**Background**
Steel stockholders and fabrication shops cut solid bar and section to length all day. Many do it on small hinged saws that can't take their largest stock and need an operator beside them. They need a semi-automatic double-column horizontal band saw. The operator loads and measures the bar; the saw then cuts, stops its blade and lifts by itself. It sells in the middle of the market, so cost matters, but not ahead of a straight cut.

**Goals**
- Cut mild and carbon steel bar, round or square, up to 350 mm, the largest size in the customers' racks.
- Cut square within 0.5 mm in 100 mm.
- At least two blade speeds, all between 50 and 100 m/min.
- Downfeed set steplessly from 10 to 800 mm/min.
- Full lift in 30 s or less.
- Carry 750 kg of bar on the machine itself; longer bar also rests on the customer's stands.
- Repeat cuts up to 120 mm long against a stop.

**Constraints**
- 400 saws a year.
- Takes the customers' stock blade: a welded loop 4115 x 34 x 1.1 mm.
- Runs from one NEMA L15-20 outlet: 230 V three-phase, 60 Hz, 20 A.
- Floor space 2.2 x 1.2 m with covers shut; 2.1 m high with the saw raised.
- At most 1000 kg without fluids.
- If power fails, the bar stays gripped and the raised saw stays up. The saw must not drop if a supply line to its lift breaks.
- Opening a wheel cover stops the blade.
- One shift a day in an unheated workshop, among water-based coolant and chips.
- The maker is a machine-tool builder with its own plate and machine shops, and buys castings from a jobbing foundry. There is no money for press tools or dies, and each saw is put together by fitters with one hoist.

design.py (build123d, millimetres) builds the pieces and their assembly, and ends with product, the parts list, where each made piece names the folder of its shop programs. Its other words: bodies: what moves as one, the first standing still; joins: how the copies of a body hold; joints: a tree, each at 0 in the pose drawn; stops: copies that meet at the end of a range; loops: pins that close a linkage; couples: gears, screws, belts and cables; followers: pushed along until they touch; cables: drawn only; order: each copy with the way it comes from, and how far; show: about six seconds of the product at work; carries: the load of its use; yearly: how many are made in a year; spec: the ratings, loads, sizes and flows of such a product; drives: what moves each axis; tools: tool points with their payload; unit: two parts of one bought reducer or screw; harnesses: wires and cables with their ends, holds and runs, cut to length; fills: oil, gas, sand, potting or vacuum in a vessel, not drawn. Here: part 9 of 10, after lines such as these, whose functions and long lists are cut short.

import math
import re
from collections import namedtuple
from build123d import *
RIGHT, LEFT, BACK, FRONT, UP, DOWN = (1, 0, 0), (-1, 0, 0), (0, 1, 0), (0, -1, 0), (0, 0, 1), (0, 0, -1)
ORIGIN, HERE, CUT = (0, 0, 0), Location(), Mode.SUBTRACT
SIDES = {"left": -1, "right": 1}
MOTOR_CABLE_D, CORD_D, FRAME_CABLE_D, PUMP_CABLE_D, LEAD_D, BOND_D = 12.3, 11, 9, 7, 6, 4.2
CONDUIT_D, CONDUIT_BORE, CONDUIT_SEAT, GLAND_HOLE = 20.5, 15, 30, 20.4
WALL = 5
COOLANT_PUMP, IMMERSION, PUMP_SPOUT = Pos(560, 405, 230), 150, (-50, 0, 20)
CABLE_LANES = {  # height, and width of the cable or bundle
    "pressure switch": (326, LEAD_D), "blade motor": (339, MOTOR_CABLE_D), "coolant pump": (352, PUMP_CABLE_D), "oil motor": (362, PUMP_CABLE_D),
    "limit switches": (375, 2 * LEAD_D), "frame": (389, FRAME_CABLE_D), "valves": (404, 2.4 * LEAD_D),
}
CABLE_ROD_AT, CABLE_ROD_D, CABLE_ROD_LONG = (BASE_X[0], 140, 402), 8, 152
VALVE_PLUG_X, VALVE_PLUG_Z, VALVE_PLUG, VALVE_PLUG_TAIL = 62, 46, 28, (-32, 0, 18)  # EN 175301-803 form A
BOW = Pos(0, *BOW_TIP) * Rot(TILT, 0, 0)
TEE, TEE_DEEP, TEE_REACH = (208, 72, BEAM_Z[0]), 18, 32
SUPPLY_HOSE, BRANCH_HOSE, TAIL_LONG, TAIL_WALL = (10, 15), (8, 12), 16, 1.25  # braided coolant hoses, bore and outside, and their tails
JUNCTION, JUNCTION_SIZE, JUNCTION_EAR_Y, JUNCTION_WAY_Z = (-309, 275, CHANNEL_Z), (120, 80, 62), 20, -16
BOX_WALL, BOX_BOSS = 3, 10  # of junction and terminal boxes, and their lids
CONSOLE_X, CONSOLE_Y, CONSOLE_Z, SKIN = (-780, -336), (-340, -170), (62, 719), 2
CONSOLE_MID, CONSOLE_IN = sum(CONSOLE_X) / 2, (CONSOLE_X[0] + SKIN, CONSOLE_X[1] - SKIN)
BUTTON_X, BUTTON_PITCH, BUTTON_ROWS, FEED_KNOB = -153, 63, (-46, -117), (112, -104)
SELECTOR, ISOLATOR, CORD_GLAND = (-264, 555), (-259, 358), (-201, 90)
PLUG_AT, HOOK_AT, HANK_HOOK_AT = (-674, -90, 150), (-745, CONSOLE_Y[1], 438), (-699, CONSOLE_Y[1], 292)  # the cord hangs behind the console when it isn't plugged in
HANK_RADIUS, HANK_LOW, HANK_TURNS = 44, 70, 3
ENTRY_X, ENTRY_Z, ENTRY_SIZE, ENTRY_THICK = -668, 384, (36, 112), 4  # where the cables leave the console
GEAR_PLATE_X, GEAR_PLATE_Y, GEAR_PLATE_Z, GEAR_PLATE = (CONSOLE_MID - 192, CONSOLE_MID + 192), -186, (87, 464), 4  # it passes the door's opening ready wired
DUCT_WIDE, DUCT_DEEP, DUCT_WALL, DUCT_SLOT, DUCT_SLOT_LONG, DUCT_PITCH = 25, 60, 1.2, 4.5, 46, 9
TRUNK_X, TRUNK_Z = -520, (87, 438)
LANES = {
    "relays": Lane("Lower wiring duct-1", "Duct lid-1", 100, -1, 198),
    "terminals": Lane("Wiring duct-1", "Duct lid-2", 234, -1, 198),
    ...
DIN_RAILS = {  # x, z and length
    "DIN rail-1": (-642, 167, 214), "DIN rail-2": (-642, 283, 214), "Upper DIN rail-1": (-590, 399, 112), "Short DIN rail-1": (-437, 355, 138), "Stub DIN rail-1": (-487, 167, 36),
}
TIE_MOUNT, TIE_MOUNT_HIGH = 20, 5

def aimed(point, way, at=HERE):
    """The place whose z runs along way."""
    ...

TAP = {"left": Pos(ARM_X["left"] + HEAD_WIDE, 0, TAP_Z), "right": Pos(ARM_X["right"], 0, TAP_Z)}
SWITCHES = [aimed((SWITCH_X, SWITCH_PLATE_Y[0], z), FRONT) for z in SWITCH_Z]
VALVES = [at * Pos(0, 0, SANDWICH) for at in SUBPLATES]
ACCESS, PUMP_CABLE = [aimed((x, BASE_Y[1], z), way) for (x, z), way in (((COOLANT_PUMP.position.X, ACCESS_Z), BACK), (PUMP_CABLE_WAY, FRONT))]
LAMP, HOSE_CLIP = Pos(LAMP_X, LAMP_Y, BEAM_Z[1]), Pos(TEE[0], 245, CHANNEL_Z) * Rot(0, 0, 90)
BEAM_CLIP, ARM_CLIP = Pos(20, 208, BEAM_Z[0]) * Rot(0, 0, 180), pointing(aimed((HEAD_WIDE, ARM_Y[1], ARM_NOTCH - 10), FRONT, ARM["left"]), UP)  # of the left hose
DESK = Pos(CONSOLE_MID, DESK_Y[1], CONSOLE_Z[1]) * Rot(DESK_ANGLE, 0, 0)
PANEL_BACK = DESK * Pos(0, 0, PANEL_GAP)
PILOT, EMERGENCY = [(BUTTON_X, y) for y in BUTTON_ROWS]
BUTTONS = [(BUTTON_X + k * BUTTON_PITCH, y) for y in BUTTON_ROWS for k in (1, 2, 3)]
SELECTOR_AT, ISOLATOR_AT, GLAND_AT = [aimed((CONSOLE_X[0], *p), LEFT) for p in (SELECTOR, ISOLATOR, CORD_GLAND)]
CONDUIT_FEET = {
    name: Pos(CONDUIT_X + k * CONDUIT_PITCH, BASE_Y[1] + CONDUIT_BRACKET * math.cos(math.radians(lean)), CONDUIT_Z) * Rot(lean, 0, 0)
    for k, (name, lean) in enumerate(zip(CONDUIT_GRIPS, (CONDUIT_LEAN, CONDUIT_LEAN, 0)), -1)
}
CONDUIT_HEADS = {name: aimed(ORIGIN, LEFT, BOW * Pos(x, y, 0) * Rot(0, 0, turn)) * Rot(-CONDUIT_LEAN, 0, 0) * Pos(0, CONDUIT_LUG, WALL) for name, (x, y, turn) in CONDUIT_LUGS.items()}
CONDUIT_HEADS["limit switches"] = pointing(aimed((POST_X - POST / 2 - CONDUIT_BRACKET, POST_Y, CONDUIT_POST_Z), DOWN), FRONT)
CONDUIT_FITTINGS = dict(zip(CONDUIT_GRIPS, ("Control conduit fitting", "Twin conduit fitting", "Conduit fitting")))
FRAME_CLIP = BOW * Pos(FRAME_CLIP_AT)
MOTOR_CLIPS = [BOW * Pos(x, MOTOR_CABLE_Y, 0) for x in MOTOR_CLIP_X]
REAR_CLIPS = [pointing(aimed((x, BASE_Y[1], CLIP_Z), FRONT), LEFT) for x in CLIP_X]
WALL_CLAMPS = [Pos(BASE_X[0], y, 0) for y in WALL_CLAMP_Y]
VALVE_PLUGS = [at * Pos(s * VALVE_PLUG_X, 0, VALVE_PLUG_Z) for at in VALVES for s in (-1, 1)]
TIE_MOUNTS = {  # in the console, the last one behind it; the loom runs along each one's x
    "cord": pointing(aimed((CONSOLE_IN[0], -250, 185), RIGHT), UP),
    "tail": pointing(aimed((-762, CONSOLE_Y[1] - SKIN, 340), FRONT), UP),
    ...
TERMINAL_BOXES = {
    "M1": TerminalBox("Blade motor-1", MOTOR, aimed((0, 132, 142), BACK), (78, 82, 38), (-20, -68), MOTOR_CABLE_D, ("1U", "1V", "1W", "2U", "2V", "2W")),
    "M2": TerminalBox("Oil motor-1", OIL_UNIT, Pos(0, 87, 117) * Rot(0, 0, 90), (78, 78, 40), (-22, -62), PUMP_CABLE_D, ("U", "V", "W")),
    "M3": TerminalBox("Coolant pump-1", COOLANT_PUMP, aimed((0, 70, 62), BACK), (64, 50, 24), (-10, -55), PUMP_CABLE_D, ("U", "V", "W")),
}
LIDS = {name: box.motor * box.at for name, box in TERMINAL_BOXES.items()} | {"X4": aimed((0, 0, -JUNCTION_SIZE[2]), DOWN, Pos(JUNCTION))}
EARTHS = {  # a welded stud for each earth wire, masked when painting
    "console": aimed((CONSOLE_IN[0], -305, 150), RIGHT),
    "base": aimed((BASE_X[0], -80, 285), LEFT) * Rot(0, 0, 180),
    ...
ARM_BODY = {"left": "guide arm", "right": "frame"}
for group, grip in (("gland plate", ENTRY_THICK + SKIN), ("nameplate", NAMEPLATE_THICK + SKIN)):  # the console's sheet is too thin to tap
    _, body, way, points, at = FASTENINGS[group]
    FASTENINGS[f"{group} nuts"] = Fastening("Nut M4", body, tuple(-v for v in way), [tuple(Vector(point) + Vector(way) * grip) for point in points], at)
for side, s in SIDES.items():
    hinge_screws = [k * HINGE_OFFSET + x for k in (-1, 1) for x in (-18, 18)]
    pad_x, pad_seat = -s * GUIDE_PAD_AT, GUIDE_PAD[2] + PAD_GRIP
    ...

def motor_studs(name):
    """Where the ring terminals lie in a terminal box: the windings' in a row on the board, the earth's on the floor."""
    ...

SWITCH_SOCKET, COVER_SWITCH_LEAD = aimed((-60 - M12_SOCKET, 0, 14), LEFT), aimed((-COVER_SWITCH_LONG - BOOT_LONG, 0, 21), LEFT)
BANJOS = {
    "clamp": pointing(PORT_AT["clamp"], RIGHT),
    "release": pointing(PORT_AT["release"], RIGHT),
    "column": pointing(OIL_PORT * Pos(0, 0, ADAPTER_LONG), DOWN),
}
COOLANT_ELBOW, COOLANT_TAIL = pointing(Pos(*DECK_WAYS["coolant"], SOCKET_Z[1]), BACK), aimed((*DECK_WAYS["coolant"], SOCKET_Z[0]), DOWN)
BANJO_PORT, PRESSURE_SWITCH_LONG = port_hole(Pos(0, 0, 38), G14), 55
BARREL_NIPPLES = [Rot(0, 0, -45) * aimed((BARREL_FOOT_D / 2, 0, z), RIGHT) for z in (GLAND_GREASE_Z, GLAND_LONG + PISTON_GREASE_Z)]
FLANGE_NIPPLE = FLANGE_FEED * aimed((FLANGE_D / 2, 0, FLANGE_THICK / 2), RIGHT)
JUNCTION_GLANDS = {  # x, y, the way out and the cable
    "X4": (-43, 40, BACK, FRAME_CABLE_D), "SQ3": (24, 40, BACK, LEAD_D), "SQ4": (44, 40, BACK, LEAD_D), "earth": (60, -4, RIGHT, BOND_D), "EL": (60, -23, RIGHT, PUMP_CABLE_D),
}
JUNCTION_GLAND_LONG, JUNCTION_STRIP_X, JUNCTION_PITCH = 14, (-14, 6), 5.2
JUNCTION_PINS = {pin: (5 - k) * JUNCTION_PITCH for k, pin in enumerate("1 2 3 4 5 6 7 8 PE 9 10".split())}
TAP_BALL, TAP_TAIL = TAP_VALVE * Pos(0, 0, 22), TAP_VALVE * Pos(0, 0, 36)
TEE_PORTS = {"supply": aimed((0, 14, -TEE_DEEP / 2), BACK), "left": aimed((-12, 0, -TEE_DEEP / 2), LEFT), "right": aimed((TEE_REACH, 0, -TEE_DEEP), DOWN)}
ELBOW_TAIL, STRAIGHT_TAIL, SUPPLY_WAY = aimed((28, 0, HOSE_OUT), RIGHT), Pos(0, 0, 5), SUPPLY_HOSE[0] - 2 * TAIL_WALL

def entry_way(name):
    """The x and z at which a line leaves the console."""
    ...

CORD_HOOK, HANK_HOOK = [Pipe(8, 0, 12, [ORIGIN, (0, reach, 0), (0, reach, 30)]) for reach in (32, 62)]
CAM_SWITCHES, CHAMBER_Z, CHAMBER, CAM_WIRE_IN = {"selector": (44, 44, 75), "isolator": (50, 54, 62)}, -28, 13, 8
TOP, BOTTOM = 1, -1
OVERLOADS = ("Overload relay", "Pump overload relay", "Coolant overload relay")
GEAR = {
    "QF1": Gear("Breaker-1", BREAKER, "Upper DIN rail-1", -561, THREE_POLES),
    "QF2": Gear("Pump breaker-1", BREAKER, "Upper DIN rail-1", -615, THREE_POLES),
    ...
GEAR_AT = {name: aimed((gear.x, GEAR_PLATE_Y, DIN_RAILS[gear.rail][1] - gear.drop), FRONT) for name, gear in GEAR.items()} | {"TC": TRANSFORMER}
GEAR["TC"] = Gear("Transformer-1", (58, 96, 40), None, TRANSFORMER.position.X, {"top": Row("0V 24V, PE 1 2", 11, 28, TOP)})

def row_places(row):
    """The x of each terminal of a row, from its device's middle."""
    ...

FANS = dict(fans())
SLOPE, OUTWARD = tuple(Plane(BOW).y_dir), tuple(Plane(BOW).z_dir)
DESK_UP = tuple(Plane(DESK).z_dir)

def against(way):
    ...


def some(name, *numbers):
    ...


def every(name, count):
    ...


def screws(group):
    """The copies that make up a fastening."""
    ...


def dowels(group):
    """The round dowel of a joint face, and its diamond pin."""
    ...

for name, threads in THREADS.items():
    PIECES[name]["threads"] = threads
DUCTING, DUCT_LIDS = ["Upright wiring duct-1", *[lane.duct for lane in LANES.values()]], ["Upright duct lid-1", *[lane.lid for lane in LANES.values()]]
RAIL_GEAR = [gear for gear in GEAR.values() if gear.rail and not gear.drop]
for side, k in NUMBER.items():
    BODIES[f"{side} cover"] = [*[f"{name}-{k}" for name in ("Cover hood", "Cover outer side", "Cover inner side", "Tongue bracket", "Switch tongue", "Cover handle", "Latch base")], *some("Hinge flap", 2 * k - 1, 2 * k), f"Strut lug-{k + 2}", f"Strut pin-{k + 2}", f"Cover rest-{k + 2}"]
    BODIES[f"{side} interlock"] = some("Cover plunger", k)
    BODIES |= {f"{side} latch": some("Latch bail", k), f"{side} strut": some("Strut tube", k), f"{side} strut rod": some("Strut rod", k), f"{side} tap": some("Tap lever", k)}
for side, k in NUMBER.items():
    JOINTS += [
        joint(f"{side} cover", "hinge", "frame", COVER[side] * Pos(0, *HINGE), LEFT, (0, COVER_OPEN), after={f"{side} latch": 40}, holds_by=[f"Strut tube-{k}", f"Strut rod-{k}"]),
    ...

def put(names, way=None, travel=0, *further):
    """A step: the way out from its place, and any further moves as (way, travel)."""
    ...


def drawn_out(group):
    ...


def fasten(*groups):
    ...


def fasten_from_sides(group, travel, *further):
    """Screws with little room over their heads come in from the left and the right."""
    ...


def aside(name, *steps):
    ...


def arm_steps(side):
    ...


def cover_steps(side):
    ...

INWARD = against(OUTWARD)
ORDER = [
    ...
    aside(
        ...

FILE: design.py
        put(["Rear bearing inner", "Rear bearing outer"], INWARD, 190), put("Reducer key", SLOPE, 20),
        put(["Reducer", "Reducer wheel", "Reducer worm"], INWARD, 230), *fasten_from_sides("reducer", 150, (INWARD, 300)), put("End washer-2", INWARD, 20), put("Lock washer-2", INWARD, 20), *fasten("drive shaft"),
        put(["Blade motor", "Blade motor shaft", "Rating plate"], SLOPE, 360), *fasten_from_sides("motor", 80, (INWARD, 300)), *fasten_from_sides("motor nuts", 200, (INWARD, 300)),
        put("Drive wheel", OUTWARD, 100), put("End washer-1", OUTWARD, 20), put("Lock washer-1", OUTWARD, 20), *fasten("drive wheel"),
        aside(
            "tension slide",
            put("Tension slide"), put("Idler axle", OUTWARD, 110), put("Axle pin", SLOPE, 120),
            *fasten(*[f"{side} tracking {part}" for side in SIDES for part in ("nut", "screw")]),
        ),
        put("@tension slide", INWARD, 130), put(every("Tension gib", 2), INWARD, 100), *fasten("gibs"),
        aside("idler wheel", put("Idler wheel"), put(["Taper cone-1", "Taper cup-1"], INWARD, 40), put("Idler seal", INWARD, 20)),
        put("@idler wheel", OUTWARD, 100), put(["Taper cone-2", "Taper cup-2"], OUTWARD, 40), put("Tab washer", OUTWARD, 20), put("Axle nut", OUTWARD, 20),
        put("Hub gasket", OUTWARD, 30), put("Hub cap", OUTWARD, 30), *fasten("hub cap"), put("Grease nipple-4", OUTWARD, 20),
        aside("tension screw", put("Tension screw"), put(["Thrust bearing seat", "Thrust bearing race"], RIGHT, 180)),
        put("Set collar-1", INWARD, 50), put("@tension screw", LEFT, 230), *fasten("tension collar"),
        put("Coolant tee", DOWN, 30, (LEFT, 200), (DOWN, 400)), *fasten("coolant tee"),
        put(dowels("rail"), FRONT, 60), put("Guide rail", FRONT, 60), *fasten("rail"), put("Rail scale", FRONT, 20),
        aside("left arm", *arm_steps("left"), put("Branch hose clip-2", BACK, 20), *fasten("arm clip")), put("@left arm", UP, 10, (FRONT, 80)),
        put("Clamp wedge-1", LEFT, 265), put("Clamp knob", FRONT, 70), put("Knob clip", DOWN, 40),
        aside("right arm", *arm_steps("right"), put("Brush arm", BACK, 20), *fasten("brush arm")), put("@right arm", UP, 10, (FRONT, 80)),
        put("Clamp wedge-2", RIGHT, 110), put("Arm washer", FRONT, 20), *fasten("fixed arm", "arm stop"), put(dowels("fixed arm"), UP, 60),
    ),
    put("@frame", UP, 900),
    aside("barrel", put("Lift barrel"), put("Barrel flange", UP, 250), put("Lift gland", DOWN, 90), put("Column wiper", DOWN, 20)),
    put("@barrel", UP, 600), *fasten("barrel"), put("Grease nipple-7", tuple(Plane(FLANGE_NIPPLE).z_dir), 10, (UP, 300)),
    put("Breather", RIGHT, 10, (FRONT, 300)), put(some("Grease nipple", 5, 6), tuple(Plane(BARREL_NIPPLES[0]).z_dir), 10, (FRONT, 300)),
    aside("piston", put("Lift piston"), put(["Piston seal", "Piston O-ring"], UP, 40)),
    put("@piston", UP, 150), put("Piston nut", UP, 70), put("Cap seal", UP, 20), put("Barrel cap", UP, 40), put("Bleed screw", UP, 20),
    aside("limit switches", put("Switch plate"), *[put([f"Limit switch-{k}", f"Switch plunger-{k}"], FRONT, 40) for k in (1, 2)], *fasten("limit switches")),
    put("@limit switches", LEFT, 100, (BACK, 400)), put(screws("switch plate"), *drawn_out("switch plate"), (LEFT, 100), (BACK, 420)),
    put(["Work lamp", "Lamp lens"], UP, 100), *fasten("lamp"),
    {"put": ["Blade-1"], "in_place": "wound"},  # the welded loop is lifted over the columns, laid on the slack wheels and twisted into the guides
    put(["Chip brush", "Brush hub"], FRONT, 60), put("Brush pin", FRONT, 50), *fasten("brush nut"),
    put("Return guard", SLOPE, 260), *fasten("return guard"),
    put(["Left blade guard", "Right blade guard"], FRONT, 60), *fasten("left guard", "right guard"),
    put("Guard bracket", FRONT, 60), put("Bracket washer", FRONT, 60), *fasten("guard bracket", "guard top", "guard top nut"),
    *cover_steps("left"), *cover_steps("right"),
    aside(
        "console",
        put("Console shell"), put("Console floor", DOWN, 20), put("Console front", FRONT, 40), put("Console apron", FRONT, 40), put("Oil tray", UP, 240), put("Oil partition", UP, 150),
        aside("desk", put("Console desk"), put(every("Weld nut", 6), DOWN, 140)), put("@desk", UP, 140),
        put(every("Door hinge knuckle", 2), LEFT, 20), put(["Cord hook", *every("Hank hook", 2)], BACK, 20),
        *[put(name, RIGHT, 40, (FRONT, 250)) for name in ("Earth stud", "Earth lug", "Toothed washer", screws("console earth"))],
        *[put(name, UP, 40, (FRONT, 250)) for name in ("Earth stud-5", "Earth lug-5", "Toothed washer-5", screws("sill earth"))],
        put(every("Tie mount", len(TIE_MOUNTS) - 1), (0.6, -0.8, 0), 30, (DOWN, 70), (RIGHT, 20), (FRONT, 250)), put(f"Tie mount-{len(TIE_MOUNTS)}", BACK, 20),
        put(["Cable gland plate", "Window grommet"], BACK, 20), *fasten("gland plate"), put(screws("gland plate nuts"), FRONT, 250),
        aside(
            "panel",
            put("Control panel"), *[put([f"Button bezel-{k}", f"Button cap-{k}"], DESK_UP, 30) for k in range(1, 7)],
            put("Pilot lamp", DESK_UP, 30), put(["Emergency stop collar", "Emergency stop button"], DESK_UP, 30), put(["Feed valve cartridge", "Feed knob"], DESK_UP, 30),
            put([*every("Contact block", len(BUTTONS)), "Lamp block", "Emergency stop contacts", "Feed valve body"], against(DESK_UP), 70),
            *[put(f"Hose elbow-{k}", against(DESK_UP), 70) for k in (5, 6)],
        ),
        put("Panel gasket", DESK_UP, 20), put("@panel", DESK_UP, 50, (tuple(Plane(DESK).y_dir), 25), (DESK_UP, 80)), *fasten("panel"),
        put(["Selector switch", "Selector spindle"], RIGHT, 17.5, (DOWN, 200), (RIGHT, 30), (FRONT, 250)),
        put("Selector plate", LEFT, 45), *fasten("selector"), put("Selector legend", LEFT, 45), put("Selector handle", LEFT, 45), *fasten("selector handle"), put("Cord gland", LEFT, 30),
        put("Gland nut", RIGHT, 40, (UP, 40), (FRONT, 250)),
        put(["Isolator switch", "Isolator spindle"], RIGHT, 70, (FRONT, 250)), put("Isolator plate", LEFT, 45), *fasten("isolator"), put("Isolator handle", LEFT, 45), *fasten("isolator handle"),
    ),
    put("@console", FRONT, 250),
    put(every("Plate spacer", 4), FRONT, 200),
    aside(
        "gear plate",
        put("Gear plate"), put([*DIN_RAILS, "Transformer", DUCTING[0]], FRONT, 100), put(DUCTING[1:], FRONT, 100), *fasten("rails", "transformer", "ducts"),
        *[put(gear.copy, FRONT, 120) for gear in RAIL_GEAR], *[put(name, DOWN, 17, (FRONT, 120)) for name in OVERLOADS],
    ),
    put("@gear plate", FRONT, 200), *fasten("console"),
    put("Mains plug", LEFT, 350), put(every("Valve plug", 4), UP, 50, (LEFT, 350)), *fasten("valve plugs"),
    # The cables are laid here; clamps, clips, lids and covers close over them
    put(every("Cable clamp", len(WALL_CLAMPS)), LEFT, 16, (UP, 100), (LEFT, 350)), put(screws("cable clamps"), LEFT, 38, (UP, 130), (LEFT, 350)),
    put(every("Cable clip", len(REAR_CLIPS)), BACK, 40), put(["Frame cable clip", *every("Motor cable clip", len(MOTOR_CLIPS))], INWARD, 30), *fasten("cable clips", "frame cable", "motor cable"),
    put("Blade motor lid", INWARD, 40), put("Oil motor lid", UP, 20, (LEFT, 200)), put("Coolant pump lid", BACK, 60), put("Junction box lid", DOWN, 10, (RIGHT, 60), (BACK, 400)),
    *fasten(*[f"{name} lid" for name in TERMINAL_BOXES]), put(screws("X4 lid"), *drawn_out("X4 lid"), (RIGHT, 60), (BACK, 400)),
    put("Access cover", BACK, 40), *fasten("access cover"),
    aside("pump cover", put("Pump cover"), put("Pump cover side-1", FRONT, 20), put("Pump cover side-2", BACK, 20), put(every("Edge grommet", 2), RIGHT, 60)),
    put("@pump cover", LEFT, 360), *fasten("pump cover top", "pump cover foot"),
    put(DUCT_LIDS[0], FRONT, 200), put([*DUCT_LIDS[1:], "Door gasket"], FRONT, 200),
    aside(
        "door",
        put("Console door"), put(every("Door corner", 4), BACK, 20), put(every("Door hinge socket", 2), LEFT, 20),
        put("Earth stud-3", BACK, 20), put("Earth lug-3", BACK, 20), put("Toothed washer-3", BACK, 20), *fasten("door earth"),
        put("Nameplate", FRONT, 20), *fasten("nameplate", "nameplate nuts"),
        put(["Door lock", "Lock barrel"], FRONT, 30), *fasten("lock"), put("Lock cam", BACK, 10), *fasten("lock cam"),
    ),
    put("@door", LEFT, 14, (FRONT, 60)) | {"turn": {"at": (CONSOLE_IN[1] - 18, CONSOLE_Y[0], 0), "axis": UP, "angle": 1.6}},  # the cam is hooked in first
    put(every("Door hinge pin", 2), DOWN, 42, (LEFT, 250)),
]


def line(d, finish, *stations):
    """A hose through stations (body, point), each with the way from its neighbours unless one is given."""
    points = [Vector(station[1]) for station in stations]
    ways = [(b - a).normalized() for a, b in zip([points[0], *points], [*points[1:], points[-1]])]
    return {"d": d, "finish": finish, "through": [[s[0], tuple(p), tuple(s[2] if len(s) > 2 else w)] for s, p, w in zip(stations, points, ways)]}


def on(body, *points):
    return [(body, point) for point in points]


def mouth(at, point, way, sense=1, body="base"):
    """The station at which a line leaves a fitting, or (sense -1) enters it."""
    return body, (at * Pos(point)).position, (at * Pos(Vector(way) * sense)).position - at.position


def barb(at, sense=1, body="base"):
    return mouth(at, (0, 0, TAIL_LONG), UP, sense, body)


def tee_tail(name, sense=1):
    return barb(Pos(TEE) * TEE_PORTS[name], sense, "frame")


def tap_inlet(side):
    return barb(TAP[side] * TAP_TAIL, -1, ARM_BODY[side])


def in_clip(at, hose, way, body="frame"):
    return mouth(at, (0, 0, -hose[1] / 2), way, body=body)


BRAID = "stainless steel"
HOSES = [
    # Coolant: from the pump through the deck to the tee, and on to each tap
    line(SUPPLY_HOSE[1], BRAID, barb(aimed(PUMP_SPOUT, LEFT, COOLANT_PUMP)), ("base", (412, 390, 340), UP), barb(COOLANT_TAIL * STRAIGHT_TAIL, -1)),
    line(SUPPLY_HOSE[1], BRAID, barb(COOLANT_ELBOW * ELBOW_TAIL), *on("base", (412, 490, 578), (400, 545, 535), (350, 565, 508), (305, 530, 550), (335, 470, 605), (385, 405, 645), (385, 330, 710)),
         *on("frame", (345, 305, 810), (300, 335, 930), (232, 320, 1008)), in_clip(HOSE_CLIP, SUPPLY_HOSE, LEFT), tee_tail("supply", -1)),
    line(BRANCH_HOSE[1], BRAID, tee_tail("right"), *on("frame", (250, 62, 965), (290, 44, 920), (328, 16, 885)), tap_inlet("right")),
    # Between its two clips the left hose lies in a free bow under the beam, long enough for both ends of the arm's travel
    line(BRANCH_HOSE[1], BRAID, tee_tail("left"), ("frame", (100, 140, 1041)), in_clip(BEAM_CLIP, BRANCH_HOSE, RIGHT), *on("frame", (-80, 212, 1041), (-158, 160, 1040)),
         ("guide arm", (-122, 72, 1038), (0.8, -0.6, 0)), in_clip(ARM_CLIP, BRANCH_HOSE, LEFT, "guide arm"), *on("guide arm", (-58, 40, 945), (-36, 27, 890)), tap_inlet("left")),
]


# Supply: 230 V three-phase 60 Hz 14.5 A, from a NEMA L15-20P plug by the mains cord 4 x 4 to isolator QS, and by 4 mm2 to breakers QF1 (16 A) and QF2 (6 A).
# Control supply: 24 V AC, 4.2 A at most, from transformer TC (150 VA, fuse T 6.3 A), which QF2 feeds through fuses FU1. Its 0 V is earthed.
# Blade motor M1, 11 A: QF1, contactor KM1, overload relay FR1, pole-changing switch SA, terminals X1; blade motor cable 7 x 2.5, in a conduit to the frame.
# Oil motor M2, 2.5 A: QF2, KM2, FR2, X1; oil motor cable 4 x 1.
# Coolant pump M3, 0.3 A: QF2, fuses FU2 (1 A), KM3, FR3, X1; coolant pump cable 4 x 1.
# Solenoids YV1 to YV4 (feed, raise, grip, release), 1.3 A each: relays KA1 (cut), KA2 (lift) and KA3 (clamp) and button SB3, terminals X2; valve leads 2 x 0.75.
# Buttons SB1 to SB6 (oil pump, clamp, release, raise, saw, stop), emergency stop ES and pilot lamp HL: desk loom 0.75 mm2, through plug X3.
# Stop's break contact drops the contactors and relays; raise's ends a cut, and release's the clamp. With SA at 0, saw only lowers the frame.
# Limit switches SQ1 (bottom) and SQ2 (top): in the latches of KA1 and KA2; leads 4 x 0.75 with M12 plugs, in a conduit to the switch post.
# Vise pressure switch SP: in series with KA1; lead 2 x 0.75.
# ES and cover switches SQ3 and SQ4: a break contact of each lies in each channel of safety relay KS, which feeds all coils; interlock leads 4 x 0.75 to junction box X4.
# Work lamp EL, 0.25 A: lead 2 x 0.75 to X4. The frame cable 7 x 1 joins X4 to X2, in a conduit to the frame.
# Earth: terminals X0, and by 4 mm2 the studs on console, door, base and frame; each motor has a core of its cable.
# Only the cord's bow and the three conduits lie in the open
def spot(at, *point):
    return tuple((at * Pos(*point)).position)


def heading(at, way):
    return tuple((at * Pos(way)).position - at.position)


def on_plate(x, high, z):
    """A point in the console, so high over the gear plate."""
    return x, GEAR_PLATE_Y - high, z


def smooth_length(points, leave, arrive):
    """The length of a smooth curve through these points that begins and ends along those lines."""
    points = [Vector(point) for point in points]
    chords = [b - a for a, b in zip(points, points[1:])]
    first, last = [Vector(way) * math.copysign(1, chord.dot(Vector(way))) for way, chord in ((leave, chords[0]), (arrive, chords[-1]))]
    ways = [first, *[(a / a.length**2 + b / b.length**2).normalized() for a, b in zip(chords, chords[1:])], last]
    curves = [Edge.make_bezier(a, a + out * chord.length / 3, a + chord - into * chord.length / 3, a + chord) for a, chord, out, into in zip(points, chords, ways, ways[1:])]
    return math.ceil(round(sum(curve.length for curve in curves), 1))

class Harness(dict):
    """A harness, built up place by place. An end or a hold gives back its name, for the run in which it stands."""

    def __init__(self, name, after):
        super().__init__(name=name, after=after, ends={}, holds={}, runs=[], wires=[], cables=[])
        self.pins, self.places = {}, {}

    def end(self, name, copy, by, at, point=ORIGIN, out=UP, **more):
        self.places[name] = place, way = spot(at, point), heading(at, out)
        self["ends"][name] = {"on": copy, "by": by, "at": place, "along" if by == "strip" else "out": way, **more}
        return name

    def hold(self, name, at, point=ORIGIN, along=RIGHT, **how):
        self.places[name] = place, way = spot(at, point), heading(at, along)
        self["holds"][name] = {"at": place, "along": way, **how}
        return name

    def terminals(self, name, copy, by, at, pins, out, **more):
        """An end whose wires part, each to a terminal of its own. Its name begins with its device's."""
        self.pins |= {f"{name.split()[0]}.{pin}": f"{name}.{pin}" for pin in pins}
        middle = sum(map(Vector, pins.values()), Vector()) / len(pins)
        return self.end(name, copy, by, at, middle, out, pins={pin: spot(at, point) for pin, point in pins.items()}, **more)

    def gear(self, name, marks, **more):
        """Ferrules in a row of terminals on the gear plate; the name begins with the device and the row."""
        device, row = name.split()[:2]
        gear, row = GEAR[device], GEAR[device].rows[row]
        pins = {mark: (row_places(row)[mark], row.side * gear.size[1] / 2, row.high) for mark in marks}
        return self.terminals(name, gear.copy, "ferrule", GEAR_AT[device], pins, (0, row.side, 0), **more)

    def cam_switch(self, name, switch, side, pins, **more):
        """Ferrules in the top or bottom of a cam switch; each pin has its chamber, and its front or rear entry."""
        (wide, high, _), at = CAM_SWITCHES[switch], {"selector": SELECTOR_AT, "isolator": ISOLATOR_AT}[switch] * Pos(0, 0, -SKIN)
        pins = {pin: (entry[1] * (wide / 2 - CAM_WIRE_IN), -side * high / 2, CHAMBER_Z - CHAMBER * chamber) for pin, (chamber, entry) in pins.items()}
        return self.terminals(name, f"{switch.title()} switch-1", "ferrule", at, pins, (0, -side, 0), **more)

    def junction(self, name, side, marks, **more):
        """Ferrules in the left or right side of the junction box's terminals."""
        pins = {mark: (JUNCTION_STRIP_X[side == RIGHT], JUNCTION_PINS[mark], JUNCTION_WAY_Z) for mark in marks}
        return self.terminals(name, "Junction box-1", "ferrule", Pos(JUNCTION), pins, side, **more)

    def lug(self, stud, **more):
        k = list(EARTHS).index(stud) + 1
        self.pins[stud] = f"{stud}.1"
        return self.end(stud, f"Earth stud-{k}", "ring M6", EARTHS[stud], LUG_BARREL, BACK, drawn=f"Earth lug-{k}", **more)

    def tie(self, mount, d, **more):
        return self.hold(f"{mount} tie", TIE_MOUNTS[mount], (0, 0, TIE_MOUNT_HIGH + d / 2), tie=f"Tie mount-{list(TIE_MOUNTS).index(mount) + 1}", **more)

    def clips(self, piece, places, d, numbers=None):
        return [self.hold(f"clip {k}", places[k - 1], (0, 0, -d / 2), by=f"{piece}-{k}") for k in numbers or range(1, len(places) + 1)]

    def clamps(self, lane, count=len(WALL_CLAMPS)):
        z, d = CABLE_LANES[lane]
        return [self.hold(f"clamp {k}", at, (-d / 2, 0, z), BACK, by=f"Cable clamp-{k}") for k, at in enumerate(WALL_CLAMPS[:count], 1)]

    def entry(self, name):
        """The grip of a way in the gland plate."""
        x, z = entry_way(name)
        return self.hold(f"{name} entry", Pos(x, CONSOLE_Y[1] + ENTRY_THICK / 2, z), along=BACK, by="Cable gland plate-1")

    def lay(self, *via, **how):
        """A run whose stretches, unless a length is given, are as long as a smooth curve through their points."""
        stops, run = [k for k, place in enumerate(via) if isinstance(place, str)], [via[0]]
        for first, second in zip(stops, stops[1:]):
            between = via[first + 1 : second]
            if all(isinstance(place, tuple) for place in between):
                (start, leave), (finish, arrive) = self.places[via[first]], self.places[via[second]]
                run.append(smooth_length([start, *between, finish], leave, arrive))
            run += [*between, via[second]]
        self["runs"].append({"via": run, **how})

    def dress(self, *via, duct=None, **how):
        """A run that is bent by hand at its points."""
        self["runs"].append({"via": list(via), "dressed": True, **how} | ({"in": duct} if duct else {}))

    def tree(self, ways, duct_of=lambda *ends: None, **how):
        """Dressed runs along ways from one root, with a breakout wherever ways part."""
        onward, names = {}, {}
        for way in ways:
            for place, following in zip(way, way[1:]):
                onward.setdefault(place, {})[following] = True
        for place, (following, *others) in onward.items():
            if others and not isinstance(place, str):
                names[place] = self.hold(f"branch {len(names) + 1}", Pos(place), along=(Vector(self.places.get(following, [following])[0]) - Vector(place)).normalized())
        for start in {ways[0][0]: None} | names:
            for following in onward[start]:
                via = [start, following]
                while via[-1] in onward and via[-1] not in names:
                    via += onward[via[-1]]
                self.dress(*[names.get(place, place) for place in via], duct=duct_of(*via), **(how if via[-1] in names else {}))

    def wire(self, net, size, amps, terminals):
        """Wires from each of these terminals to the next."""
        pins = [self.pins.get(terminal, terminal) for terminal in terminals.split()]
        self["wires"] += [[net, first, second, size, amps] for first, second in zip(pins, pins[1:])]

    def cable(self, kind, d, first, second, cores):
        """A cable from a stripped end to another, or to a unit's own contacts. Its cores go on from a stripped end to their terminals."""
        size, listed = re.match(r"\d+x([\d.]+)", kind)[1], []
        for k, (net, colour, amps, terminals) in enumerate(cores, 1):
            listed.append([net, *[str(k) if terminal in self.pins else terminal for terminal in terminals.split()], colour, amps])
            self["wires"] += [[net, f"{strip}.{k}", self.pins[terminal], f"{size} mm2 {colour}", amps] for strip, terminal in zip((first, second), terminals.split()) if terminal in self.pins]
        self["cables"].append({"kind": kind, "d": d, "from": first, "to": second, "cores": listed})


def marks_of(device, connections):
    """The marks of a device's terminals that these connections use."""
    return list(dict.fromkeys(terminal.split(".")[1] for *_, terminals in connections for terminal in terminals.split() if terminal.startswith(f"{device}.")))


def phases(nets, size, amps, *rows):
    """Like connections, one for each net; each row is a device and its marks."""
    rows = [row.split() for row in rows]
    return [(net, size, amps, " ".join(f"{row[0]}.{row[k]}" for row in rows)) for k, net in enumerate(nets.split(), 1)]


SUPPLY_AMPS, BLADE_AMPS, OIL_AMPS, COOLANT_AMPS, PRIMARY_AMPS = 14.5, 11, 2.5, 0.3, 0.7
CONTROL_AMPS, SAFE_AMPS, RUN_AMPS, VALVE_AMPS, COIL_AMPS, LAMP_AMPS, RELAY_AMPS = 4.2, 3.8, 2.5, 1.3, 0.35, 0.25, 0.05
EARTH, PHASE_COLOURS, LEAD_COLOURS = "green-yellow", ("brown", "black", "grey"), ("brown", "white", "blue", "black")
WINDINGS, WINDING_NETS = TERMINAL_BOXES["M1"].pins, [f"{speed} {phase}" for speed in ("SLOW", "FAST") for phase in "UVW"]
BOND, FEEDER, BLADE_WIRE, PUMP_WIRE, LIVE, COMMON = f"4 mm2 {EARTH}", "4 mm2 black", "2.5 mm2 black", "1.5 mm2 black", "0.75 mm2 red", "0.75 mm2 white"
LUG_BARREL, JACKET_IN, FIELD_WIRING = (0, 22, 4.5), 8, screws("valve plugs")[-1]
POWER_HIGH, CONTROL_HIGH, FIELD_HIGH = 20, 42, 32  # the layers in the ducts: mains at the bottom, but over the motors' cores, and 24 V on top
CORE_HIGH = {"earth": 4, "M1": 11, "M2": 20, "M3": 20, "X4": 32, "SP": 41, "SQ1": 48, "SQ2": 48, "YV1": 55, "YV2": 55, "YV3": 61, "YV4": 61}  # the higher a cable enters, the further forward its cores bend
BOWS = {  # the moving conduits: their free lengths, and their ways with the frame down
    "blade motor": (1020, (-525, 575, 690), (-585, 572, 820), (-570, 558, 950), (-460, 535, 1030), (-290, 505, 1055)),
    "frame": (890, (-585, 455, 635), (-650, 355, 650), (-740, 295, 680), (-810, 300, 770), (-785, 350, 880), (-700, 380, 950)),
}
RISER_X, DESK_LOOM_Z, DESK_LOOM_DEEP = -765, 640, 72  # the 24 V loom rises in the console's left rear corner, and runs on behind the buttons
DESK_PLUG_AT, PLATE_FANS = Pos(RISER_X, -200, 420), {name: fan for name, fan in FANS.items() if "field" not in name}
CAM_X, ISOLATOR_Y, SELECTOR_LOOM_Z, OVER_SELECTOR, OVER_BREAKERS = -737, -276, TIE_MOUNTS["selector left"].position.Z, 603, 478  # where the wires of the cam switches run

POWER = [
    *phases("B1 B2 B3", BLADE_WIRE, BLADE_AMPS, "QF1 2 4 6", "KM1 1 3 5"),
    *phases("U1 V1 W1", BLADE_WIRE, BLADE_AMPS, "FR1 2 4 6", "SA L1 L2 L3"),
    *[(net, BLADE_WIRE, BLADE_AMPS, f"SA.{pin} X1.{k}") for k, (net, pin) in enumerate(zip(WINDING_NETS, WINDINGS), 9)],
    *phases("P1 P2 P3", PUMP_WIRE, OIL_AMPS + COOLANT_AMPS + PRIMARY_AMPS, "QF2 2 4 6", "KM2 1 3 5"),
    *phases("P1 P2 P3", PUMP_WIRE, COOLANT_AMPS + PRIMARY_AMPS, "KM2 1 3 5", "FU2 1 3 5"),
    *phases("P1 P2", PUMP_WIRE, PRIMARY_AMPS, "FU2 1 3", "FU1 1 3"),
    *phases("T1 T2", PUMP_WIRE, PRIMARY_AMPS, "FU1 2 4", "TC 1 2"),
    *phases("C1 C2 C3", PUMP_WIRE, COOLANT_AMPS, "FU2 2 4 6", "KM3 1 3 5"),
    *phases("U2 V2 W2", PUMP_WIRE, OIL_AMPS, "FR2 2 4 6", "X1 2 3 4"),
    *phases("U3 V3 W3", PUMP_WIRE, COOLANT_AMPS, "FR3 2 4 6", "X1 6 7 8"),
    ("PE", f"1.5 mm2 {EARTH}", 0, "TC.PE X1.15"),
]
# What passes the desk's plug, pin by pin: net, amps, its terminal on the gear plate, and those in the desk
DESK_PINS = [
    ("STOP A1", RELAY_AMPS, "KS.S11", "ES.11"), ("STOP A2", RELAY_AMPS, "X2.1", "ES.12"), ("STOP B1", RELAY_AMPS, "KS.S21", "ES.21"), ("STOP B2", RELAY_AMPS, "X2.2", "ES.22"),
    ("24V", RELAY_AMPS, "KS.A1", "HL.X1"), ("0V", RELAY_AMPS, "X2.15", "HL.X2"), ("SAFE", SAFE_AMPS, "KS.14", "SB6.21 SB3.21"), ("RUN", RUN_AMPS, "KM2.13", "SB1.13 SB6.22"),
    ("PUMP", RUN_AMPS, "KA1.11", "SB1.14 SB4.21"), ("READY", RELAY_AMPS, "X2.19", "SB4.22"), ("GRIPPED", RELAY_AMPS, "KA1.21", "SB5.13"), ("CUT", RELAY_AMPS, "KA1.24", "SB5.14"),
    ("IDLE", VALVE_AMPS, "KA1.12", "SB3.13"), ("RELEASE", VALVE_AMPS, "X2.14", "SB3.14"), ("BELOW TOP", RELAY_AMPS, "X2.21", "SB4.13"), ("LIFT", RELAY_AMPS, "KA2.24", "SB4.14"),
    ("HOLD", RELAY_AMPS, "KA3.21", "SB2.13 SB3.22"), ("CLAMP", RELAY_AMPS, "KA3.24", "SB2.14"), ("FEED", 2 * COIL_AMPS, "KA1.14", "SA.13"), ("BLADE", 2 * COIL_AMPS, "KM1.A1", "SA.14"),
]
CONTROL = [
    ("24V", "1.5 mm2 red", SAFE_AMPS, "TC.24V KS.13"), ("24V", LIVE, CONTROL_AMPS - SAFE_AMPS, "TC.24V X2.5"), ("24V", LIVE, 3 * RELAY_AMPS, "X2.6 KS.A1"),
    ("0V", "1.5 mm2 white", CONTROL_AMPS, "TC.0V X2.7"), ("0V>PE", f"1.5 mm2 {EARTH}", 0, "X2.9 X0.3"), ("0V", COMMON, 5 * RELAY_AMPS, "X2.11 KA3.A2 KA2.A2 KA1.A2 KS.A2"),
    ("STOP A4", LIVE, RELAY_AMPS, "X2.4 KS.S12"), ("STOP B4", LIVE, RELAY_AMPS, "X2.3 KS.S22"),
    ("PUMP", LIVE, RUN_AMPS, "FR2.14 KA3.11 KA1.11"), ("PUMP", LIVE, COIL_AMPS, "FR2.14 KM2.A1"),
    ("GRIPPED", LIVE, RELAY_AMPS, "X2.16 KA1.21"), ("CUT", LIVE, RELAY_AMPS, "KA1.24 KA1.A1"), ("FEED", LIVE, VALVE_AMPS, "KA1.14 X2.8"), ("BLADE", LIVE, COIL_AMPS, "KM1.A1 KM3.A1"),
    ("IDLE", LIVE, VALVE_AMPS, "KA1.12 KA2.11"), ("IDLE", LIVE, RELAY_AMPS, "KA2.11 X2.23"), ("BELOW TOP", LIVE, RELAY_AMPS, "X2.22 KA2.21"),
    ("LIFT", LIVE, RELAY_AMPS, "X2.20 KA2.A1 KA2.24"), ("RAISE", LIVE, VALVE_AMPS, "KA2.14 X2.10"),
    ("CLAMP", LIVE, RELAY_AMPS, "KA3.24 KA3.A1"), ("GRIP", LIVE, VALVE_AMPS, "KA3.14 X2.12"),
    *[(net, COMMON if net == "0V" else LIVE, 3 * COIL_AMPS, terminals) for net, terminals in (("COILS", "FR1.A2 FR2.A2 FR3.A2 FR1.95"), ("TRIP A", "FR1.96 FR2.95"), ("TRIP B", "FR2.96 FR3.95"), ("0V", "FR3.96 X2.13"))],
    *[(net, COMMON if net == "0V" else LIVE, amps, f"{terminal} X3.{k}") for k, (net, amps, terminal, _) in enumerate(DESK_PINS, 1)],
]


def duct_way(lane, x, high):
    """From the trunk's middle to that x of a lane, by each place where other wires leave."""
    hub, (*_, level, side, _) = LANES["terminals"].z, LANES[lane]
    levels = sorted({other.z for other in LANES.values() if min(hub, level) <= other.z <= max(hub, level)}, reverse=level < hub)
    gaps = sorted({fan.gap for fan in PLATE_FANS.values() if fan.lane == lane and side * (x - fan.gap) >= 0}, reverse=side < 0)
    return [*[on_plate(TRUNK_X, high, z) for z in levels], *[on_plate(gap, FIELD_HIGH, level - 5) if lane == "field" else on_plate(gap, high, level) for gap in gaps]]


def duct_along(*via):
    """The duct in which a stretch between two breakouts lies."""
    if all(isinstance(place, tuple) for place in via):
        middle = (Vector(via[0]) + Vector(via[-1])) / 2
        lanes = [lane.duct for lane in LANES.values() if abs(lane.z - middle.Z) < DUCT_WIDE / 2 and 0 < lane.side * (middle.X - TRUNK_X) < lane.length]
        return "Upright wiring duct-1" if middle.X == TRUNK_X else next(iter(lanes), None)


def plate_ways(h, connections, high):
    """The way through the ducts to each fan of terminals that these connections use."""
    used = {name: [mark for mark in fan.marks if mark in marks_of(fan.device, connections)] for name, fan in PLATE_FANS.items()}
    return [[*duct_way(FANS[name].lane, FANS[name].gap, high), h.gear(name, marks)] for name, marks in used.items() if marks]


def chambers(marks, entry):
    return {mark: (chamber, entry) for chamber, mark in enumerate(marks)}


def power_wiring():
    h, later = Harness("Power wiring", "Coolant overload relay-1"), {"after": screws("console")[-1]}
    ties = [h.tie(f"selector {side}", 13.2, **later) for side in ("right", "left")]
    h.tree([*plate_ways(h, POWER, POWER_HIGH), [*duct_way("contactors", TRUNK_X, POWER_HIGH), on_plate(TRUNK_X, POWER_HIGH, SELECTOR_LOOM_Z), ties[0]]], duct_along)
    y, behind, fork = SELECTOR[0], -224, h.hold("fork", Pos(CAM_X, -216, 490), along=FRONT)
    h.dress(*ties, (CAM_X + 12, -184, SELECTOR_LOOM_Z), fork, cover="ties")
    h.dress(fork, (CAM_X, y, 497), h.cam_switch("SA out", "selector", BOTTOM, chambers(WINDINGS[:3], FRONT) | chambers(WINDINGS[3:], BACK), **later))
    h.dress(fork, (CAM_X, behind, 510), (CAM_X, behind, OVER_SELECTOR), (CAM_X, -250, OVER_SELECTOR), h.cam_switch("SA in", "selector", TOP, chambers(("L1", "L2", "L3"), BACK), **later))
    for connection in POWER:
        h.wire(*connection)
    return h


def control_wiring():
    h, later = Harness("Control wiring", "Coolant overload relay-1"), {"after": screws("console")[-1]}
    z, x = LANES["terminals"].z, GEAR["X0"].x
    out, tie = [*duct_way("terminals", x, CONTROL_HIGH), on_plate(x, CONTROL_HIGH, z)], h.tie("tail", 12.5, **later)
    h.tree([[*out, on_plate(RISER_X, CONTROL_HIGH, z), (RISER_X, -184, 310), tie], [*out, h.gear("X0 plate", ["3"])], *plate_ways(h, CONTROL, CONTROL_HIGH)], duct_along)
    h.dress(tie, h.end("X3", "Console shell-1", "Mini-Fit 2x10", DESK_PLUG_AT, out=DOWN, row=BACK, mates="Desk loom.X3", **later))
    for connection in CONTROL:
        h.wire(*connection)
    return h


def desk_loom():
    h, later = Harness("Desk loom", "Emergency stop contacts-1"), {"after": screws("console")[-1]}
    devices = {"HL": ("Lamp block-1", PILOT, ["X1 X2"]), "ES": ("Emergency stop contacts-1", EMERGENCY, ["11 12", "21 22"])}
    devices |= {f"SB{k}": (f"Contact block-{k}", point, ["13 14", "21 22"]) for k, point in enumerate(BUTTONS, 1)}
    tie, middle = h.tie("desk low", 14.5, **later), sum(BUTTON_ROWS) / 2
    stem = [tie, (RISER_X, -184, DESK_LOOM_Z), (RISER_X, -237, DESK_LOOM_Z), spot(PANEL_BACK, BUTTON_X - 25, middle, -DESK_LOOM_DEEP)]
    ways = []
    for name, (copy, point, elements) in devices.items():
        pins = {mark: (10.2 * (k - (len(elements) - 1) / 2), y, -37) for k, marks in enumerate(elements) for mark, y in zip(marks.split(), (14, -14)) if mark in marks_of(name, DESK_PINS)}
        spine = [spot(PANEL_BACK, x, middle, -DESK_LOOM_DEEP) for x in range(BUTTON_X, point[0] + 1, BUTTON_PITCH)]
        ways.append([*stem, *spine, spot(PANEL_BACK, *point, -DESK_LOOM_DEEP), h.terminals(name, copy, "ferrule", PANEL_BACK * Pos(point), pins, DOWN)])
    ways.append([*stem, (-728, -264, OVER_SELECTOR), (-711, -264, 593), h.cam_switch("SA aux", "selector", TOP, {"13": (3, FRONT), "14": (3, BACK)}, **later)])
    h.tree(ways, cover="spiral")
    h.dress(tie, h.end("X3", "Console shell-1", "Mini-Fit 2x10", DESK_PLUG_AT, row=BACK, mates="Control wiring.X3", **later))
    for k, (net, amps, _, terminals) in enumerate(DESK_PINS, 1):
        h.wire(net, COMMON if net == "0V" else LIVE, amps, f"X3.{k} {terminals}")
    return h


def mains_cord():
    h, poles = Harness("Mains cord", FIELD_WIRING), ("1", "3", "5")
    strip, fork = h.end("jacket", "Cord gland-1", "strip", GLAND_AT, (0, 0, -14), DOWN), h.hold("fork", Pos(-767, -250, 260), along=UP)
    # The phases stay live with the isolator off, so a sleeve covers them
    h.dress(strip, (-748, -201, 90), (-748, -250, 105), (-767, -250, 150), h.tie("cord", 11.5), fork, cover="sleeve")
    h.dress(fork, (CAM_X, ISOLATOR_Y, 290), h.cam_switch("QS in", "isolator", BOTTOM, chambers(poles, FRONT)), cover="sleeve")
    earth = h.gear("X0 field", ["1"])
    h.dress(fork, (-768, -222, 310), (-772, -218, 350), (*h.places[earth][0][:2], 350), earth)  # the longest core, so the last to part
    (x, wall, z), hook = HANK_HOOK_AT, spot(Pos(HOOK_AT), 0, 14, (CORD_HOOK.d + CORD_D) / 2)
    low, top = HANK_LOW + HANK_RADIUS, z + (HANK_HOOK.d + CORD_D) / 2 - HANK_RADIUS
    oval = [(x + HANK_RADIUS * math.cos(math.radians(a)), level - HANK_RADIUS * math.sin(math.radians(a))) for level, start in ((low, 0), (top, 180)) for a in range(start, start + 181, 45)]
    hank = [(u, wall + 7 + (CORD_D + 1) * k / len(oval), v) for k, (u, v) in enumerate(oval * HANK_TURNS)]
    bow = [(-865, -198, 135), (-890, -192, 225), (-865, -183, 320), (-805, -160, 415), hook, h.tie("stowed cord", CORD_D), (-690, -157, 322), (x + HANK_RADIUS, wall + 7, 260)]
    h.lay(strip, h.hold("gland", GLAND_AT, (0, 0, 24), UP, by="Cord gland-1"), *bow, *hank, h.end("plug", "Mains plug-1", "mould", Pos(PLUG_AT)))
    cores = [(f"L{k}", colour, SUPPLY_AMPS, f"QS.{pole} {blade}") for k, (colour, pole, blade) in enumerate(zip(PHASE_COLOURS, poles, "XYZ"), 1)]
    h.cable("4x4 cable", CORD_D, strip, "plug", [*cores, ("PE", EARTH, 0, "X0.1 G")])
    return h


def breaker_feed():
    h, poles, z = Harness("Breaker feed", screws("console")[-1]), ("1", "3", "5"), OVER_BREAKERS
    start = [h.cam_switch("QS out", "isolator", TOP, chambers("246", FRONT)), (CAM_X, ISOLATOR_Y, z), on_plate(-660, 30, z), on_plate(GEAR["QF2"].x - 14, 22, z)]
    h.tree([[*start, on_plate(GEAR[name].x, 22, z), h.gear(f"{name} in", poles)] for name in ("QF1", "QF2")], cover="ties")
    for name, amps in (("QF1", BLADE_AMPS), ("QF2", SUPPLY_AMPS - BLADE_AMPS)):
        for connection in phases("L11 L12 L13", FEEDER, amps, "QS 2 4 6", f"{name} 1 3 5"):
            h.wire(*connection)
    return h


def into_console(h, name, cores):
    """A cable's way through the gland plate, and that of its cores down to their terminals. Gives its stripped end and its grip."""
    (x, z), high, device = entry_way(name), CORE_HIGH[name], "X1" if name in TERMINAL_BOXES else "X2"
    strip = h.end(f"{name} jacket", "Cable gland plate-1", "strip", Pos(x, CONSOLE_Y[1] - JACKET_IN, z), out=FRONT)
    fan = h.gear(f"{device} field {name}", marks_of(device, cores))
    (to, y, top), lane = h.places[fan][0], LANES["field"]
    if device == "X1":
        level = lane.z + {"M1": 4, "M2": -3, "M3": 5}[name]
        h.dress(strip, on_plate(x, high, z), on_plate(TRUNK_X - lane.length - DUCT_WIDE, high, level), on_plate(to, high, level), fan)
    elif marks_of("X0", cores):
        fork = h.hold("earth fork", Pos(to, y, top + 40), along=DOWN)
        h.dress(strip, on_plate(x, high, z), on_plate(to, high, top + 56), fork, fan)
        earth = h.gear("X0 field", marks_of("X0", cores))
        h.dress(fork, (h.places[earth][0][0], y, top + 20), earth)
    else:
        under_breakers = [on_plate(x + 6, high, top + 48)] if to > ENTRY_X + 22 else []
        h.dress(strip, on_plate(x, high, z), *under_breakers, on_plate(to, high, top + 28), (to, y, top + 14), fan)
    return strip, h.entry(name)


def into_motor(h, name):
    """A cable's way through a motor's gland, and that of its cores to the studs. Gives its grip and its stripped end."""
    box, at = TERMINAL_BOXES[name], LIDS[name]
    level, tip = box.gland
    strip = h.end("motor jacket", box.copy, "strip", at, (2 - box.room[0] / 2, 0, level), RIGHT)
    h.dress(strip, h.terminals(f"{name} studs", box.copy, "ring M4", at, motor_studs(name), LEFT, row=heading(at, UP)))
    return h.hold("motor gland", at, (tip + 2, 0, level), by=box.copy), strip


def junction_gland(h, name):
    x, y, way, _ = JUNCTION_GLANDS[name]
    at = aimed((x, y, JUNCTION_WAY_Z), way, Pos(JUNCTION))
    return at, h.hold("box gland", at, (0, 0, JUNCTION_GLAND_LONG - 2), UP, by="Junction box-1")


def into_junction(h, name, cores):
    """A cable's way through a gland of the junction box, and that of its cores to the terminals. Gives its stripped end and its grip."""
    (x, _, way, _), (at, gland) = JUNCTION_GLANDS[name], junction_gland(h, name)
    strip, fan = h.end("box jacket", "Junction box-1", "strip", at, (0, 0, -BOX_WALL - 2), DOWN), h.junction("X4", LEFT if x < 0 else RIGHT, marks_of("X4", cores))
    _, y, z = h.places[fan][0]
    h.dress(strip, *([(JUNCTION[0] + x, y, z - 8 * (name == "SQ4"))] if way == BACK else []), fan)  # those of SQ4 pass under the earth wire
    return strip, gland


def through_conduit(h, name, entries, corner, *bow):
    """From the gland plate along the base's wall, round its corner and up a conduit. Gives the hold at its head, and the point where the cable comes out."""
    clamps, ends = h.clamps(name), (CONDUIT_FEET[name], CONDUIT_HEADS[name])
    foot, head = [h.hold(f"fitting {k}", at, (0, 0, CONDUIT_SEAT - 4), UP, by=f"{CONDUIT_FITTINGS[name]}-{k}") for k, at in enumerate(ends, 1)]
    under, over = [spot(at, 0, 0, -15) for at in ends]
    for entry in entries:
        h.lay(*entry, clamps[0])
    h.lay(*clamps, *corner, under, foot)
    h.lay(foot, *bow, head, cover=f"conduit {CONDUIT_BORE}")
    return head, over


def motor_cores(nets, amps, terminals, name):
    """The cores of a motor's cable: from terminals of X1, the last one earth, to its studs."""
    pins = TERMINAL_BOXES[name].pins
    colours = PHASE_COLOURS if len(pins) == 3 else ["black"] * len(pins)  # black cores are numbered
    return [*[(net, colour, amps, f"X1.{k} {name}.{pin}") for net, colour, k, pin in zip(nets, colours, terminals, pins)], ("PE", EARTH, 0, f"X1.{terminals[-1]} {name}.PE")]


def blade_motor_cable():
    h, cores = Harness("Blade motor cable", FIELD_WIRING), motor_cores(WINDING_NETS, BLADE_AMPS, range(9, 16), "M1")
    entry, motor = into_console(h, "M1", cores), into_motor(h, "M1")
    head = through_conduit(h, "blade motor", [entry], [(-655, 495, 339), (-560, 565, 375)], *BOWS["blade motor"])
    h.lay(*head, *h.clips("Motor cable clip", MOTOR_CLIPS, MOTOR_CABLE_D), spot(BOW, 560, 652, -45), spot(BOW, 615, 620, -205), *motor)
    h.cable("7x2.5 flexible cable", MOTOR_CABLE_D, entry[0], motor[1], cores)
    return h


def rod_tie(h, name, x, side, d):
    return h.hold(name, Pos(x, *CABLE_ROD_AT[1:]), (0, 0, side * (CABLE_ROD_D + d) / 2), LEFT, tie="Cable rod-1")


def oil_motor_cable():
    h, cores = Harness("Oil motor cable", FIELD_WIRING), motor_cores(("U2", "V2", "W2"), OIL_AMPS, (2, 3, 4, 1), "M2")
    entry, motor = into_console(h, "M2", cores), into_motor(h, "M2")
    ties = [rod_tie(h, f"rod tie {k}", x, BOTTOM, PUMP_CABLE_D) for k, x in enumerate((-730, -780), 1)]
    h.lay(*entry, *h.clamps("oil motor", 1), (-666, 60, 364), (-688, 118, 386), *ties, (-858, 165, 392), *motor)
    h.cable("4x1 cable", PUMP_CABLE_D, entry[0], motor[1], cores)
    return h


def coolant_pump_cable():
    h, cores = Harness("Coolant pump cable", FIELD_WIRING), motor_cores(("U3", "V3", "W3"), COOLANT_AMPS, (6, 7, 8, 5), "M3")
    entry, motor = into_console(h, "M3", cores), into_motor(h, "M3")
    corner, grommet = [(-664, 478, 360), (-668, 500, 410), (-650, 498, 490)], [(385, 503, 500), (408, 522, 452), *[spot(PUMP_CABLE, 0, 0, z) for z in (-4, WALL + 4)], (412, 450, 395), (440, 458, 315)]
    h.lay(*entry, *h.clamps("coolant pump"), *corner, *h.clips("Cable clip", REAR_CLIPS, PUMP_CABLE_D), *grommet, *motor)
    h.cable("4x1 cable", PUMP_CABLE_D, entry[0], motor[1], cores)
    return h


def frame_cable():
    h = Harness("Frame cable", FIELD_WIRING)
    cores = [(net, "black", RELAY_AMPS, f"X2.{k} X4.{pin}") for k, (net, pin) in enumerate((("STOP A2", 1), ("STOP B2", 2), ("STOP B4", 7), ("STOP A4", 8)), 1)]
    cores += [("24V", "black", LAMP_AMPS, "X2.5 X4.9"), ("0V", "black", LAMP_AMPS, "X2.7 X4.10"), ("PE", EARTH, 0, "X0.3 X4.PE")]
    entry, box = into_console(h, "X4", cores), into_junction(h, "X4", cores)
    head = through_conduit(h, "frame", [entry], [(-654, 490, 389), (-600, 575, 430)], *BOWS["frame"])
    h.lay(*head, *h.clips("Frame cable clip", [FRAME_CLIP], FRAME_CABLE_D), (-370, 368, 1028), *reversed(box))
    h.cable("7x1 flexible cable", FRAME_CABLE_D, entry[0], box[0], cores)
    return h

def limit_switch_leads():
    h = Harness("Limit switch leads", FIELD_WIRING)
    contacts = {"SQ1": (("READY", 19), ("ABOVE BOTTOM", 18), ("BELOW TOP", 21), ("LIFT", 20)), "SQ2": (("IDLE", 23), ("BELOW TOP", 22), ("SPARE A", 24), ("SPARE B", 25))}
    cores = {name: [(net, colour, RELAY_AMPS, f"X2.{k} {pin}") for (net, k), colour, pin in zip(nets, LEAD_COLOURS, "1234")] for name, nets in contacts.items()}
    entries = [into_console(h, name, cores[name]) for name in cores]
    head = through_conduit(h, "limit switches", entries, [(-655, 492, 375), (-575, 585, 410)], (-538, 420, 715))
    for k, (name, at, entry) in enumerate(zip(cores, SWITCHES, entries), 1):
        socket = at * SWITCH_SOCKET
        h.lay(*head, tuple(socket.position + (-95 + 10 * k, 25, -12)), h.end(name, f"Limit switch-{k}", "M12 4", socket, fitted_in_place=True, keyed="a marker sleeve on each lead"))
        h.cable("4x0.75 cable", LEAD_D, entry[0], name, cores[name])
    return h


def valve_leads():
    h = Harness("Valve leads", FIELD_WIRING)
    (clamp,), ties = h.clamps("valves", 1), [rod_tie(h, f"{name} tie", at.position.X + 26, TOP, d * LEAD_D) for name, at, d in zip(("lift", "vise"), VALVES, (2, 2.4))]
    h.lay(clamp, (-656, 95, 410), (-663, 129, 413), *reversed(ties))
    for k, (net, at) in enumerate(zip(("FEED", "RAISE", "GRIP", "RELEASE"), VALVE_PLUGS), 1):
        valve, rear = divmod(k - 1, 2)
        cores = [(net, "brown", VALVE_AMPS, f"X2.{6 + 2 * k} 1"), ("0V", "blue", VALVE_AMPS, f"X2.{7 + 2 * k} 2")]
        entry, plug = into_console(h, f"YV{k}", cores), h.end(f"YV{k}", f"Solenoid valve-{valve + 1}", "mould", at, VALVE_PLUG_TAIL, LEFT, drawn=f"Valve plug-{k}")
        x, _, z = h.places[plug][0]
        h.lay(*entry, clamp)
        h.lay(ties[valve], *([(x - 14, 165, z), (x - 22, 238, z)] if rear else [(x + 5, 150, z), (x - 1, 172, z)]), plug)
        h.cable("2x0.75 cable", LEAD_D, entry[0], plug, cores)
    return h


def pressure_switch_lead():
    h, cores = Harness("Pressure switch lead", FIELD_WIRING), [("ABOVE BOTTOM", "brown", RELAY_AMPS, "X2.17 1"), ("GRIPPED", "blue", RELAY_AMPS, "X2.16 2")]
    entry = into_console(h, "SP", cores)
    h.lay(*entry, *h.clamps("pressure switch", 1), (-690, 90, 305), h.end("SP", "Pressure switch-1", "lead", BANJOS["clamp"] * BANJO_PORT.at, (0, 0, PRESSURE_SWITCH_LONG)))
    h.cable("2x0.75 cable", LEAD_D, entry[0], "SP", cores)
    return h
